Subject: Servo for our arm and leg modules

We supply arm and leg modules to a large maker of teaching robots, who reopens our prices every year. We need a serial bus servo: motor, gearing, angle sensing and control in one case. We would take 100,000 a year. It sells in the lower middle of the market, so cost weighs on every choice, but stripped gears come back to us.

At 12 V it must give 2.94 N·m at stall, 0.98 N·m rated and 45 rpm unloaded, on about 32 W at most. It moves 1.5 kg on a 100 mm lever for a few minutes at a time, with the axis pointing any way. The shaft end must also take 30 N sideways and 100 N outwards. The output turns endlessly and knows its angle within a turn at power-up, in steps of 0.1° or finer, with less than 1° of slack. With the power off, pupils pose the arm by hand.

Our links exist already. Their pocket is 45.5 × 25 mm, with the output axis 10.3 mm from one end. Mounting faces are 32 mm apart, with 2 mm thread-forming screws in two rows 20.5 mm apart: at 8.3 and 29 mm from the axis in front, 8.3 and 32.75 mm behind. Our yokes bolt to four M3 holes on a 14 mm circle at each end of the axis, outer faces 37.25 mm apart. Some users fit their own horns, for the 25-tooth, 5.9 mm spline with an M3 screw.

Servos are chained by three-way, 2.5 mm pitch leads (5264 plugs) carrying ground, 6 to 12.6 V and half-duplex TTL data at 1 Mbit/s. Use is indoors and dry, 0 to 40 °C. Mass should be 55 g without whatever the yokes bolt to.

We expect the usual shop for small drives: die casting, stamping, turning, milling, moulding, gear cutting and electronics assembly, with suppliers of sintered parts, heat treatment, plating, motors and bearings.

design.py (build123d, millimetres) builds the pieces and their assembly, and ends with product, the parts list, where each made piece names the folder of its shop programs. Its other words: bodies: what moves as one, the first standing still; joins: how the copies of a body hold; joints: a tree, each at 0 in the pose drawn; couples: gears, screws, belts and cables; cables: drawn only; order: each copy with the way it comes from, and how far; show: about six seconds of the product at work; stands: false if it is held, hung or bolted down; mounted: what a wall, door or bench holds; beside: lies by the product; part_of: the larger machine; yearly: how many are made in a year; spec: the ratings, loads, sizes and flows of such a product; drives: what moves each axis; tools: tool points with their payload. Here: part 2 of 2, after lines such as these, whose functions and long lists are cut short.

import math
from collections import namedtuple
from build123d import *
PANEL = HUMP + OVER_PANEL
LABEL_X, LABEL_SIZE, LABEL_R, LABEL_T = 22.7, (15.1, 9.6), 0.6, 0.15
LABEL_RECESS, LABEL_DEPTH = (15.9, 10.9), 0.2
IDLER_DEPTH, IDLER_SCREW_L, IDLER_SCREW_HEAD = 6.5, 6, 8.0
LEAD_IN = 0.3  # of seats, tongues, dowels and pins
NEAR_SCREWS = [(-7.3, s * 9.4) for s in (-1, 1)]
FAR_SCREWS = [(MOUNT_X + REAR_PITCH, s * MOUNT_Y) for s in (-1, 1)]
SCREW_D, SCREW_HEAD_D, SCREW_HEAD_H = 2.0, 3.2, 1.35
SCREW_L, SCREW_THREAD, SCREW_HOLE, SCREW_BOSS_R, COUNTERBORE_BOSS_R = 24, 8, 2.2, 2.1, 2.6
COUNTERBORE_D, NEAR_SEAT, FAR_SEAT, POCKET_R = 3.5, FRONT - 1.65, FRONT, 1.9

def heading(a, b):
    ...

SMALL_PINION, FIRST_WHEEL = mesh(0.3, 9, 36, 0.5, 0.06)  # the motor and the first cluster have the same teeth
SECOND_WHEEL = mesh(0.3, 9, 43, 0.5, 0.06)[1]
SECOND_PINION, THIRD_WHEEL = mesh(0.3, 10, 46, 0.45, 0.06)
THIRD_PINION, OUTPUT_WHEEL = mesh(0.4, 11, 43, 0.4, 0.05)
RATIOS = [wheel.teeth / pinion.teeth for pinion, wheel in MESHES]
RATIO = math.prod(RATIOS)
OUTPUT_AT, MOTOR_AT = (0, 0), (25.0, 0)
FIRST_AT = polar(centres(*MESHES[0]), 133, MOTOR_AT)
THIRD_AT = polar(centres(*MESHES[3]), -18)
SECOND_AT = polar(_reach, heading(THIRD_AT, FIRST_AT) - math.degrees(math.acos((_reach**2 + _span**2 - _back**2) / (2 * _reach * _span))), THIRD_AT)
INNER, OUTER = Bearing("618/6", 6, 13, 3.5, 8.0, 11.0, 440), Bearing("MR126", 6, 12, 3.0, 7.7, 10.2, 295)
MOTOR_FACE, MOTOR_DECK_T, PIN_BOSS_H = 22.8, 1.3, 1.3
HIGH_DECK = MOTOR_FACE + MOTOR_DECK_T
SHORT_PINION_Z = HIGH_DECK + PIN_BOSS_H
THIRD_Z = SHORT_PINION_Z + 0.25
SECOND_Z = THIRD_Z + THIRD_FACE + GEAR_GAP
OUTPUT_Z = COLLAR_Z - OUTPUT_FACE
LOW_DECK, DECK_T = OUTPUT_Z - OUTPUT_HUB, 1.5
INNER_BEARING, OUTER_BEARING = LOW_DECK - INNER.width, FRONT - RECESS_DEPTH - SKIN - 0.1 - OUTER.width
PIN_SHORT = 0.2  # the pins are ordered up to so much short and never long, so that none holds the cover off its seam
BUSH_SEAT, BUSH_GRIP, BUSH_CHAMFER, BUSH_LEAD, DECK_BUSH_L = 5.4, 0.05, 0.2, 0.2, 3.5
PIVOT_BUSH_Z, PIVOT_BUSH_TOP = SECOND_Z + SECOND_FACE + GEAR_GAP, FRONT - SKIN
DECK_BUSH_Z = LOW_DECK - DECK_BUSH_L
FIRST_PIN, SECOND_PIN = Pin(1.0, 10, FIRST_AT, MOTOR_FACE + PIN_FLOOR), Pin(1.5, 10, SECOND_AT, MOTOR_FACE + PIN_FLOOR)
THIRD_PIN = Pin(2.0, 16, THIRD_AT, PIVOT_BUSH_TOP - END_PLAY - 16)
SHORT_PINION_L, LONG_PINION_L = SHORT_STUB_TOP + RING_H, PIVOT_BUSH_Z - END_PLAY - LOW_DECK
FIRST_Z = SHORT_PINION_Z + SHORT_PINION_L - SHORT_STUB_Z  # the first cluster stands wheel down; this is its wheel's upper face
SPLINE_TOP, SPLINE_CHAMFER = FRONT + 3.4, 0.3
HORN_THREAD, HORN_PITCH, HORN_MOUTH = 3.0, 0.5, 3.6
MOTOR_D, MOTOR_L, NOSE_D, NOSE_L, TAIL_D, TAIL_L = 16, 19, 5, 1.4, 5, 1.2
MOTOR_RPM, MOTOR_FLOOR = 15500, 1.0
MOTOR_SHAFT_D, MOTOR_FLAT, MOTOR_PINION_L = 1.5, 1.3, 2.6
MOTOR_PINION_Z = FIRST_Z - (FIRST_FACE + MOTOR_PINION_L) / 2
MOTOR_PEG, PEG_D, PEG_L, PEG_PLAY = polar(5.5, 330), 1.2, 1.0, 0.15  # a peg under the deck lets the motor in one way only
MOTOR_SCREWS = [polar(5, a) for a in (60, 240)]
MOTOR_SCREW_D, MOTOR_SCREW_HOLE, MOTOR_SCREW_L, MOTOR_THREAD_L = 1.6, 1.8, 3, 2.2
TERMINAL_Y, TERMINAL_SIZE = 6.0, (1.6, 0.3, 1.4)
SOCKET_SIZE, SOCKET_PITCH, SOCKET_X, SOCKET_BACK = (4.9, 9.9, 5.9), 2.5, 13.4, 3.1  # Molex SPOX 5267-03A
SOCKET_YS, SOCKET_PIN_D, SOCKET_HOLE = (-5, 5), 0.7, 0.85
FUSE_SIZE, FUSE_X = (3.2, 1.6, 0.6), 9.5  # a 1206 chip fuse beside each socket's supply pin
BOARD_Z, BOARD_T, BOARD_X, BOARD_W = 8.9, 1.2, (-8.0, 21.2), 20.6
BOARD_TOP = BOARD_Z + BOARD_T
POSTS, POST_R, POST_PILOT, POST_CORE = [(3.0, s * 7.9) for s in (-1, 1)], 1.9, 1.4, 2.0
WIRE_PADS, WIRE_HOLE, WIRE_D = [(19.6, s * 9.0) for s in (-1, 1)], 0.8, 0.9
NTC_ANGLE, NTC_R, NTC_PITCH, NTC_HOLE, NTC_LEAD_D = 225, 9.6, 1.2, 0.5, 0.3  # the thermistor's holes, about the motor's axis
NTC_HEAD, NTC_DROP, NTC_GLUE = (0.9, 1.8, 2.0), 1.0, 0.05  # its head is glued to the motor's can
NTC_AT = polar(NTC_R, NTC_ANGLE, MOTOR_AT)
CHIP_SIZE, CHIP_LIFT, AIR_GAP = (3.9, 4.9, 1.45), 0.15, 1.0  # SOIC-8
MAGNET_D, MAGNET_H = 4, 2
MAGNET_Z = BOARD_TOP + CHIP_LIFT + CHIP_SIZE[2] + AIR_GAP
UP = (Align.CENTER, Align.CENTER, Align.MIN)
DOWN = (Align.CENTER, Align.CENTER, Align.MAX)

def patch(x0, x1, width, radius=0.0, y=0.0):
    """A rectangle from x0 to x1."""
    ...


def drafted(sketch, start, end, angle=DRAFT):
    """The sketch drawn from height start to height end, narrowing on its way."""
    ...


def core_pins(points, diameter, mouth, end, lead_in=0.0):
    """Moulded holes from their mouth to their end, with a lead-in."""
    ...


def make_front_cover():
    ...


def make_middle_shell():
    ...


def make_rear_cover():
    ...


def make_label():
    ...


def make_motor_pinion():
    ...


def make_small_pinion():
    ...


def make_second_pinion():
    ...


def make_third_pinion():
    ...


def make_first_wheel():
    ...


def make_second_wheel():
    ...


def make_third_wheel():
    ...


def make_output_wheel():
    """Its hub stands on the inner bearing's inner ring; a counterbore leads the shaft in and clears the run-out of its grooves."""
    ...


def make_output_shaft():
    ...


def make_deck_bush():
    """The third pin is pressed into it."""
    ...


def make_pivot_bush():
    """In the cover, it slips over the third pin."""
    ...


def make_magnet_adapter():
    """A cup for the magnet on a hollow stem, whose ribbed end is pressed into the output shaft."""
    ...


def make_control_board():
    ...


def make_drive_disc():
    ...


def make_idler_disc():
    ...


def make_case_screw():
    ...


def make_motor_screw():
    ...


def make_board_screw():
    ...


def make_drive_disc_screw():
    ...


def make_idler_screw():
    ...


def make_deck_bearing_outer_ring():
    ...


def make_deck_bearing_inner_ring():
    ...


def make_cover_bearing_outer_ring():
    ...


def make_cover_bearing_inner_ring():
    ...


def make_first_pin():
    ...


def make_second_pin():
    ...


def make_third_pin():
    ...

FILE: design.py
def make_thermistor():
    """Its legs pass up through the board at x = 0, and its head faces -x."""
    thick, wide, high = NTC_HEAD
    x = MOTOR_D / 2 + NTC_GLUE + thick / 2 - NTC_R
    with BuildPart() as part:
        with Locations((x, 0, -NTC_DROP)):
            Box(thick, wide, high, align=DOWN)
        fillet(part.edges(), 0.2)
        for side in (-1, 1):
            y = side * NTC_PITCH / 2
            with BuildLine() as leg:
                FilletPolyline((0, y, BOARD_T + 0.6), (0, y, -0.15), (x, y, 0.15 - NTC_DROP), (x, y, -NTC_DROP - 0.5), radius=0.3)
            with BuildSketch(Plane.XY.offset(BOARD_T + 0.6)):
                with Locations((0, y)):
                    Circle(NTC_LEAD_D / 2)
            sweep(path=leg.line)
    return part.part


def make_magnet():
    with BuildPart() as part:
        Cylinder(MAGNET_D / 2, MAGNET_H, align=UP)
        chamfer(part.edges().filter_by(GeomType.CIRCLE), 0.15)
    return part.part


def make_motor_stator():
    """Can, nose, tail and terminals; the front face is z = 0."""
    with BuildPart() as part:
        Cylinder(MOTOR_D / 2, MOTOR_L, align=DOWN)
        fillet(part.edges().sort_by(Axis.Z)[-1], 0.6)
        chamfer(part.edges().sort_by(Axis.Z)[0], 0.3)
        Cylinder(NOSE_D / 2, NOSE_L, align=UP)
        with Locations((0, 0, -MOTOR_L)):
            Cylinder(TAIL_D / 2, TAIL_L, align=DOWN)
            with Locations((0, -TERMINAL_Y), (0, TERMINAL_Y)):
                Box(*TERMINAL_SIZE, align=DOWN)
        add(core_pins([(0, 0)], MOTOR_SHAFT_D + 0.04, NOSE_L, -MOTOR_L), mode=Mode.SUBTRACT)
        add(core_pins(MOTOR_SCREWS, MOTOR_SCREW_D, 0, -MOTOR_THREAD_L), mode=Mode.SUBTRACT)
        add(core_pins([MOTOR_PEG], PEG_D + PEG_PLAY, 0, -PEG_L - 0.3), mode=Mode.SUBTRACT)
    return part.part


def make_motor_rotor():
    """The shaft, whose flat ends in the pinion's shoulder; the armature is inside the can, and weighed with it."""
    foot, shoulder = 0.05 - MOTOR_L, MOTOR_PINION_Z - MOTOR_FACE + BUSH_LEAD
    end = MOTOR_PINION_Z + MOTOR_PINION_L - MOTOR_FACE
    with BuildPart() as part:
        with Locations((0, 0, foot)):
            Cylinder(MOTOR_SHAFT_D / 2, end - foot, align=UP)
        chamfer(part.edges().sort_by(Axis.Z)[-1], LEAD_IN)
        add(drafted(patch(MOTOR_FLAT - MOTOR_SHAFT_D / 2, MOTOR_SHAFT_D, MOTOR_SHAFT_D), shoulder, end, 0), mode=Mode.SUBTRACT)
    return part.part


def make_encoder_chip():
    width, length, height = CHIP_SIZE
    with BuildPart() as part:
        with Locations((0, 0, CHIP_LIFT)):
            Box(width, length, height, align=UP)
        chamfer(part.edges().group_by(Axis.Z)[-1], 0.15)
        for k in range(4):
            with BuildSketch(Plane.XZ.offset((k - 1.5) * 1.27)):
                Polygon((1.9, 0.8), (2.25, 0.8), (2.35, 0), (3.0, 0), (3.0, 0.2), (2.53, 0.2), (2.43, 1.0), (1.9, 1.0), align=None)
                mirror(about=Plane.YZ)
            extrude(amount=0.2, both=True)
    return part.part


def make_supply_fuse():
    with BuildPart() as part:
        Box(*FUSE_SIZE, align=UP)
    return part.part


def make_bus_socket():
    """Its foot is z = 0 and its mouth looks down; two bevelled corners key the plug."""
    depth, length, height = SOCKET_SIZE
    x0, x1, side = SOCKET_BACK - depth, SOCKET_BACK, length / 2
    with BuildPart() as part:
        with BuildSketch():
            Polygon((x0, -side), (x1, -side), (x1, side), (x0 + 0.9, side), (x0, side - 0.9), align=None)
        extrude(amount=-height)
        with BuildSketch(Plane.XY.offset(-height)):
            a, b, c = x0 + 0.45, x1 - 0.65, side - 0.75
            Polygon((a, 0.7 - c), (a + 0.7, -c), (b, -c), (b, c), (a + 0.7, c), (a, c - 0.7), align=None)
        extrude(amount=height - 1.2, mode=Mode.SUBTRACT)
        with Locations(*[(0, k * SOCKET_PITCH, 1.0 - height) for k in (-1, 0, 1)]):
            Cylinder(SOCKET_PIN_D / 2, height + 2.2, align=UP)
    return part.part


# ================================================================ assembly
def meshing(turn, at, gear, other_at, other):
    """The turn of the other gear that lays its teeth into those of a gear turned so."""
    line = heading(at, other_at)
    return line + 180 + 180 / other.teeth + (line - turn) * gear.teeth / other.teeth


def at(point, z, turn=0, flipped=False):
    return Location((*point, z), (0, 0, turn)) * Location((0, 0, 0), (180 if flipped else 0, 0, 0))


def lying(point, length, head_d, shank_d, turn):
    lean = math.degrees(math.atan2((head_d - shank_d) / 2, length))
    return Location((*point, head_d / 2 * math.cos(math.radians(lean))), (0, 0, turn)) * Location((0, 0, 0), (0, 90 - lean, 0))


THIRD_TURN = meshing(0, OUTPUT_AT, OUTPUT_WHEEL, THIRD_AT, THIRD_PINION)
SECOND_TURN = meshing(THIRD_TURN, THIRD_AT, THIRD_WHEEL, SECOND_AT, SECOND_PINION)
FIRST_TURN = meshing(SECOND_TURN, SECOND_AT, SECOND_WHEEL, FIRST_AT, SMALL_PINION)
MOTOR_TURN = meshing(FIRST_TURN, FIRST_AT, FIRST_WHEEL, MOTOR_AT, SMALL_PINION)

if __name__ == "__main__":
    socket, fuse, case_screw, motor_screw, board_screw = make_bus_socket(), make_supply_fuse(), make_case_screw(), make_motor_screw(), make_board_screw()
    assembly = Compound(children=[
        Location() * make_middle_shell(),  # Middle shell-1
        Location() * make_front_cover(),  # Front cover-1
        Location() * make_rear_cover(),  # Rear cover-1
        at((LABEL_X, 0), PANEL - LABEL_DEPTH) * make_label(),  # Label-1
        *[at(p, NEAR_SEAT if p in NEAR_SCREWS else FAR_SEAT, 20) * case_screw for p in NEAR_SCREWS + FAR_SCREWS],  # Case screw
        at(THIRD_AT, DECK_BUSH_Z) * make_deck_bush(),  # Deck bush-1
        at(THIRD_AT, PIVOT_BUSH_Z) * make_pivot_bush(),  # Pivot bush-1
        at(FIRST_AT, FIRST_PIN.z) * make_first_pin(),  # First pin-1
        at(SECOND_AT, SECOND_PIN.z) * make_second_pin(),  # Second pin-1
        at(THIRD_AT, THIRD_PIN.z) * make_third_pin(),  # Third pin-1
        at(OUTPUT_AT, INNER_BEARING) * make_deck_bearing_outer_ring(),  # Deck bearing outer ring-1
        at(OUTPUT_AT, INNER_BEARING) * make_deck_bearing_inner_ring(),  # Deck bearing inner ring-1
        at(OUTPUT_AT, OUTER_BEARING) * make_cover_bearing_outer_ring(),  # Cover bearing outer ring-1
        at(OUTPUT_AT, OUTER_BEARING) * make_cover_bearing_inner_ring(),  # Cover bearing inner ring-1
        Location() * make_output_shaft(),  # Output shaft-1
        at(OUTPUT_AT, OUTPUT_Z) * make_output_wheel(),  # Output wheel-1
        at(OUTPUT_AT, MAGNET_Z) * make_magnet_adapter(),  # Magnet adapter-1
        at(OUTPUT_AT, MAGNET_Z) * make_magnet(),  # Magnet-1
        at(THIRD_AT, LOW_DECK, THIRD_TURN) * make_third_pinion(),  # Third pinion-1
        at(THIRD_AT, THIRD_Z, THIRD_TURN) * make_third_wheel(),  # Third wheel-1
        at(SECOND_AT, SHORT_PINION_Z, SECOND_TURN) * make_second_pinion(),  # Second pinion-1
        at(SECOND_AT, SECOND_Z, SECOND_TURN) * make_second_wheel(),  # Second wheel-1
        at(FIRST_AT, SHORT_PINION_Z + SHORT_PINION_L, FIRST_TURN, flipped=True) * make_small_pinion(),  # Small pinion-1
        at(FIRST_AT, FIRST_Z, FIRST_TURN, flipped=True) * make_first_wheel(),  # First wheel-1
        at(MOTOR_AT, MOTOR_PINION_Z, MOTOR_TURN) * make_motor_pinion(),  # Motor pinion-1
        at(MOTOR_AT, MOTOR_FACE) * make_motor_stator(),  # Motor stator-1
        at(MOTOR_AT, MOTOR_FACE, MOTOR_TURN) * make_motor_rotor(),  # Motor rotor-1
        *[at((MOTOR_AT[0] + x, y), HIGH_DECK) * motor_screw for x, y in MOTOR_SCREWS],  # Motor screw
        at(OUTPUT_AT, BOARD_Z) * make_control_board(),  # Control board-1
        at(OUTPUT_AT, BOARD_TOP) * make_encoder_chip(),  # Encoder chip-1
        at(NTC_AT, BOARD_Z, NTC_ANGLE) * make_thermistor(),  # Thermistor-1
        *[at((SOCKET_X, y), BOARD_Z) * socket for y in SOCKET_YS],  # Bus socket
        *[at((FUSE_X, y), BOARD_TOP) * fuse for y in SOCKET_YS],  # Supply fuse
        *[at(p, BOARD_Z, flipped=True) * board_screw for p in POSTS],  # Board screw
        at((9, 23.5), 0) * make_drive_disc(),  # Drive disc-1
        at((29.5, 23.5), 0) * make_idler_disc(),  # Idler disc-1
        lying((46, 23.5), 5.6, 5.6, HORN_THREAD, 0) * make_drive_disc_screw(),  # Drive disc screw-1
        lying((47, 31), IDLER_SCREW_L - 0.5, IDLER_SCREW_HEAD, 3.0, 0) * make_idler_screw(),  # Idler screw-1
    ])


def copies(name, count):
    return [f"{name}-{k + 1}" for k in range(count)]


def put(names, way=None, travel=None):
    return {"put": names, **({"from": [0, 0, way], "travel": travel} if way else {})}


def hinge(name, point, z, **more):
    return {"name": name, "type": "hinge", "on": "case", "moves": name, "at": [*point, z], "axis": [0, 0, 1], **more}


def motor_wire(side, colour):
    x, y = WIRE_PADS[1]
    tail = MOTOR_FACE - MOTOR_L - 0.9
    return {"d": WIRE_D, "finish": colour, "through": [
        ["case", [x, side * y, BOARD_Z], [0, 0, -1]],
        ["case", [x - 0.1, side * (y - 1.0), tail + 2.4], [0.1, -side * 0.55, -1]],
        ["case", [x + 2.8, side * (TERMINAL_Y + 0.65), tail], [1, -side * 0.05, -0.05]],
        ["case", [MOTOR_AT[0], side * (TERMINAL_Y + 0.55), tail], [1, 0, 0]]]}


CASE = {"material": "PA6-GF30", "finish": "#3f4044 plastic"}
BRASS = {"material": "brass C360", "finish": "brass"}
HARDENED = {"material": "case-hardening steel 16MnCr5", "finish": "steel"}
ALUMINIUM = {"material": "aluminium 6061-T6", "finish": "aluminium"}
MOTOR = f"brushed iron-core DC motor {MOTOR_D} x {MOTOR_L}, 12 V, {MOTOR_RPM} rpm, 2.7 A and 14 mN m at stall, flat on the shaft"
DECK_BEARING, COVER_BEARING = (f"ball bearing {b.name} {b.bore} x {b.d} x {b.width:g}, open, greased, static rating {b.static_n} N or more" for b in (INNER, OUTER))
BEARING_STEEL = {"material": "bearing steel 100Cr6", "finish": "steel"}
PAYLOAD, LEVER = 1.5, 100
PINS = {"First pin": FIRST_PIN, "Second pin": SECOND_PIN, "Third pin": THIRD_PIN}
STALL, RATED, SPEED = 2.94, 0.98, round(MOTOR_RPM / RATIO * 6)  # N m, and degrees a second

product = {
    "name": "Serial bus servo 12 V, 30 kg cm",
    "yearly": 100000,
    "pieces": {
        "Front cover": {"folder": "front_cover", **CASE},
        "Middle shell": {"folder": "middle_shell", **CASE},
        "Rear cover": {"folder": "rear_cover", **CASE},
        "Label": {"folder": "label", "material": "PET", "finish": "#303033 plastic"},
        "Output shaft": {"folder": "output_shaft", **BRASS},
        "Output wheel": {"folder": "output_wheel", **HARDENED},  # 340 N on its teeth at stall
        "Third pinion": {"folder": "third_pinion", **HARDENED},
        "Third wheel": {"folder": "third_wheel", **HARDENED},
        "Second pinion": {"folder": "second_pinion", **HARDENED},
        "Second wheel": {"folder": "second_wheel", **HARDENED},
        "Small pinion": {"folder": "small_pinion", **HARDENED},
        "First wheel": {"folder": "first_wheel", **BRASS},
        "Motor pinion": {"folder": "motor_pinion", **BRASS},
        "Deck bush": {"folder": "deck_bush", **BRASS},
        "Pivot bush": {"folder": "pivot_bush", **BRASS},
        "Magnet adapter": {"folder": "magnet_adapter", **CASE},
        "Control board": {"folder": "control_board", "material": "FR4", "finish": "green"},
        "Drive disc": {"folder": "drive_disc", **ALUMINIUM},
        "Idler disc": {"folder": "idler_disc", **ALUMINIUM},
        "Motor stator": {"bought": MOTOR, "material": "steel", "finish": "zinc steel", "grams": 16.5,
                         "threads": [{"male": False, "d": MOTOR_SCREW_D, "pitch": 0.35, "from": [x, y, 0], "to": [x, y, -MOTOR_THREAD_L]} for x, y in MOTOR_SCREWS]},
        "Motor rotor": {"bought": MOTOR, "material": "steel", "finish": "steel", "grams": 0.35},
        "Deck bearing outer ring": {"bought": DECK_BEARING, **BEARING_STEEL, "grams": 1.35},
        "Deck bearing inner ring": {"bought": DECK_BEARING, **BEARING_STEEL, "grams": 0.55},
        "Cover bearing outer ring": {"bought": COVER_BEARING, **BEARING_STEEL, "grams": 0.9},
        "Cover bearing inner ring": {"bought": COVER_BEARING, **BEARING_STEEL, "grams": 0.4},
        **{name: {"bought": f"hardened ground dowel pin ISO 8734 {pin.d:g} m6 x {pin.length}, length +0/-{PIN_SHORT:g}", **BEARING_STEEL} for name, pin in PINS.items()},
        "Magnet": {"bought": "NdFeB disc magnet 4 x 2, magnetised across its diameter", "material": "NdFeB", "finish": "nickel", "grams": 0.19},
        "Encoder chip": {"bought": "AS5600 12-bit magnetic encoder chip, SOIC-8, 3.3 V", "material": "epoxy", "finish": "black plastic", "grams": 0.08},
        "Thermistor": {"bought": "NTC thermistor 10k, epoxy head with two leads", "material": "epoxy", "finish": "black plastic", "grams": 0.02},
        "Bus socket": {"bought": "Molex SPOX 5267-03A header socket, 3 pins at 2.5 mm, 3 A", "material": "PA6", "finish": "#ece6d0 plastic", "grams": 0.3},
        "Supply fuse": {"bought": "chip fuse 3 A, 32 V, size 1206", "material": "epoxy", "finish": "#ece6d0 plastic", "grams": 0.01},
        "Case screw": {"bought": "cross-recessed pan head thread-forming screw 2 x 24", "material": "steel", "finish": "blackened steel", "grams": 0.6,
                       "threads": [{"male": True, "d": SCREW_D, "pitch": -0.6, "from": [0, 0, SCREW_THREAD - SCREW_L], "to": [0, 0, -SCREW_L]}]},
        "Motor screw": {"bought": "ISO7045 M1.6x3"},  # set with thread locker
        "Board screw": {"bought": "TAPPING 1.7x6"},
        "Drive disc screw": {"bought": "ISO7045 M3x6"},  # set with thread locker when the disc is fitted
        "Idler screw": {"bought": "cross-recessed flange head thread-forming screw 3 x 6", "material": "steel", "finish": "blackened steel", "grams": 0.6,
                        "threads": [{"male": True, "d": 3, "pitch": -1.0, "from": [0, 0, 0], "to": [0, 0, -IDLER_SCREW_L]}]},
    },
    "bodies": {
        "case": ["Middle shell-1"],
        "output": ["Output shaft-1", "Output wheel-1", "Magnet adapter-1", "Magnet-1", "Deck bearing inner ring-1", "Cover bearing inner ring-1"],
        "third cluster": ["Third pinion-1", "Third wheel-1"],
        "second cluster": ["Second pinion-1", "Second wheel-1"],
        "first cluster": ["Small pinion-1", "First wheel-1"],
        "rotor": ["Motor rotor-1", "Motor pinion-1"],
    },
    "joins": [
        ["Output wheel-1", "Output shaft-1", "press"], ["Magnet adapter-1", "Output shaft-1", "press"], ["Magnet-1", "Magnet adapter-1", "glue"],
        # the inner rings are a push fit by hand, so that cover and shaft lift out
        ["Deck bearing inner ring-1", "Output shaft-1", "press"], ["Cover bearing inner ring-1", "Output shaft-1", "press"],
        ["Deck bearing outer ring-1", "Middle shell-1", "press"], ["Cover bearing outer ring-1", "Front cover-1", "press"],
        ["Deck bush-1", "Middle shell-1", "press"], ["Pivot bush-1", "Front cover-1", "press"],
        ["First pin-1", "Middle shell-1", "press"], ["Second pin-1", "Middle shell-1", "press"], ["Third pin-1", "Deck bush-1", "press"],
        ["First wheel-1", "Small pinion-1", "press"], ["Second wheel-1", "Second pinion-1", "press"], ["Third wheel-1", "Third pinion-1", "press"],
        ["Motor pinion-1", "Motor rotor-1", "glue"],
        *[[part, "Control board-1", "solder"] for part in ("Encoder chip-1", "Thermistor-1", *copies("Bus socket", 2), *copies("Supply fuse", 2))],
        ["Thermistor-1", "Motor stator-1", "glue"],
        ["Label-1", "Front cover-1", "glue"],
    ],
    "joints": [
        hinge("output", OUTPUT_AT, OUTPUT_Z),  # endless: no stop
        hinge("third cluster", THIRD_AT, THIRD_Z), hinge("second cluster", SECOND_AT, SECOND_Z), hinge("first cluster", FIRST_AT, FIRST_Z),
        hinge("rotor", MOTOR_AT, MOTOR_FACE),
    ],
    "couples": [
        {"follows": "third cluster", "drive": "output", "ratio": -RATIOS[3], "between": ["Third pinion-1", "Output wheel-1"]},
        {"follows": "second cluster", "drive": "third cluster", "ratio": -RATIOS[2], "between": ["Second pinion-1", "Third wheel-1"]},
        {"follows": "first cluster", "drive": "second cluster", "ratio": -RATIOS[1], "between": ["Small pinion-1", "Second wheel-1"]},
        {"follows": "rotor", "drive": "first cluster", "ratio": -RATIOS[0], "between": ["Motor pinion-1", "First wheel-1"]},
    ],
    "drives": [{"joint": "output", "by": ["Motor stator-1", "Motor rotor-1"], "rated": RATED, "peak": STALL, "speed": SPEED, "brake": False}],
    # The payload is moved on the user's 100 mm lever, which is no part of the servo: 1.47 N m, half the peak, for minutes at a time.
    "tools": [{"on": "Output shaft-1", "at": [LEVER, 0, SPLINE_TOP], "payload_kg": PAYLOAD}],
    # VIN, 6 to 12.6 V, 3 A: from either bus socket through its supply fuse, F2 or F3, to the board's plane, and on through the other fuse to the other socket, and to the fuse F1.
    # VM, 2.7 A at stall: behind F1, with the suppressor D1 and the bulk capacitors, to the bridge Q1 to Q4 (5 A), its gate driver U5 and the regulator U3.
    # +3V3, 20 mA: from U3 to the controller U1, the encoder U2, the bus driver U4 and the current amplifier U6, all on the board.
    # Motor: from the bridge by the red and the black wire (AWG 24). Encoder: I2C to U1. Current, supply and the motor's thermistor: ADC inputs of U1.
    # There is no brake, fan or stop button; the robot's stop cuts VIN, and D1 takes what the motor gives back.
    "cables": [motor_wire(1, "red plastic"), motor_wire(-1, "black plastic")],
    "order": [
        put(["Middle shell-1"]),
        put(["Deck bush-1"], 1, 12),
        put([f"{name}-1" for name in PINS], 1, 14),
        put(["Deck bearing outer ring-1", "Deck bearing inner ring-1"], 1, 12),
        {"group": "motor", "steps": [put(["Motor stator-1", "Motor rotor-1"]), put(["Motor pinion-1"], 1, 5)]},
        put(["@motor"], -1, 25),
        put(copies("Motor screw", 2), 1, 10),
        {"group": "output", "steps": [put(["Output shaft-1"]), put(["Output wheel-1"], -1, 12), put(["Magnet adapter-1"], -1, 6), put(["Magnet-1"], -1, 4)]},
        put(["@output"], 1, 25),
        {"group": "first cluster", "steps": [put(["Small pinion-1"]), put(["First wheel-1"], -1, 6)]},
        put(["@first cluster"], 1, 12),
        {"group": "third cluster", "steps": [put(["Third pinion-1"]), put(["Third wheel-1"], 1, 8)]},
        put(["@third cluster"], 1, 16),
        {"group": "second cluster", "steps": [put(["Second pinion-1"]), put(["Second wheel-1"], 1, 6)]},
        put(["@second cluster"], 1, 12),
        {"group": "front", "steps": [put(["Front cover-1"]), put(["Pivot bush-1"], -1, 10), put(["Cover bearing outer ring-1", "Cover bearing inner ring-1"], -1, 10)]},
        put(["@front"], 1, 15),  # teeth and pins are greased first
        {"group": "board", "steps": [put(["Control board-1"]), put(["Encoder chip-1", *copies("Supply fuse", 2)], 1, 4), put(["Thermistor-1"], -1, 4), *[put([socket], -1, 6) for socket in copies("Bus socket", 2)]]},
        put(["@board"], -1, 15),  # with its two wires already soldered in
        put(copies("Board screw", 2), -1, 15),  # then, from the open rear, the wires are soldered to the motor's tags and the thermistor is glued to its can
        put(["Rear cover-1"], -1, 15),
        put(copies("Case screw", 4), 1, 30),
        put(["Label-1"], 1, 5),
        put(["Drive disc-1", "Idler disc-1", "Drive disc screw-1", "Idler screw-1"], 1, 40),  # packed with it; the user fits them
    ],
    "show": [{"move": {"output": 90}, "seconds": 1}, {"move": {"output": -90}, "seconds": 1.2}, {"move": {"output": 0}, "seconds": 0.8},
             {"move": {"output": 720}, "seconds": 3, "steady": True}],
    "stands": False,
    "mounted": ["Front cover-1", "Rear cover-1"],
    "part_of": "robot arm or leg",
    "beside": ["Drive disc-1", "Idler disc-1", "Drive disc screw-1", "Idler screw-1"],
    # 32 W is the input at stall, and rated torque takes 11 W. The closed case sheds about 2 W for good, which holds 0.7 N m; more is short-time duty.
    # The firmware cuts a stall to a fifth after 2 s, sums the current's square against the winding's heat, and stops at 70 C on the motor's can.
    "spec": {"grams": 55, "volts": 12, "watts": 32,
             "loads": [{"joint": "output", "newton_metres": STALL}, {"on": "Output shaft-1", "newtons": 30, "way": [0, 1, 0], "at": [0, 0, SPLINE_TOP]},
                       {"on": "Output shaft-1", "newtons": 100, "way": [0, 0, 1], "at": [0, 0, SPLINE_TOP]}],
             "mates": [["Output shaft-1", "M3"], ["Drive disc-1", "PCD 14"], ["Idler disc-1", "PCD 14"]]},
}
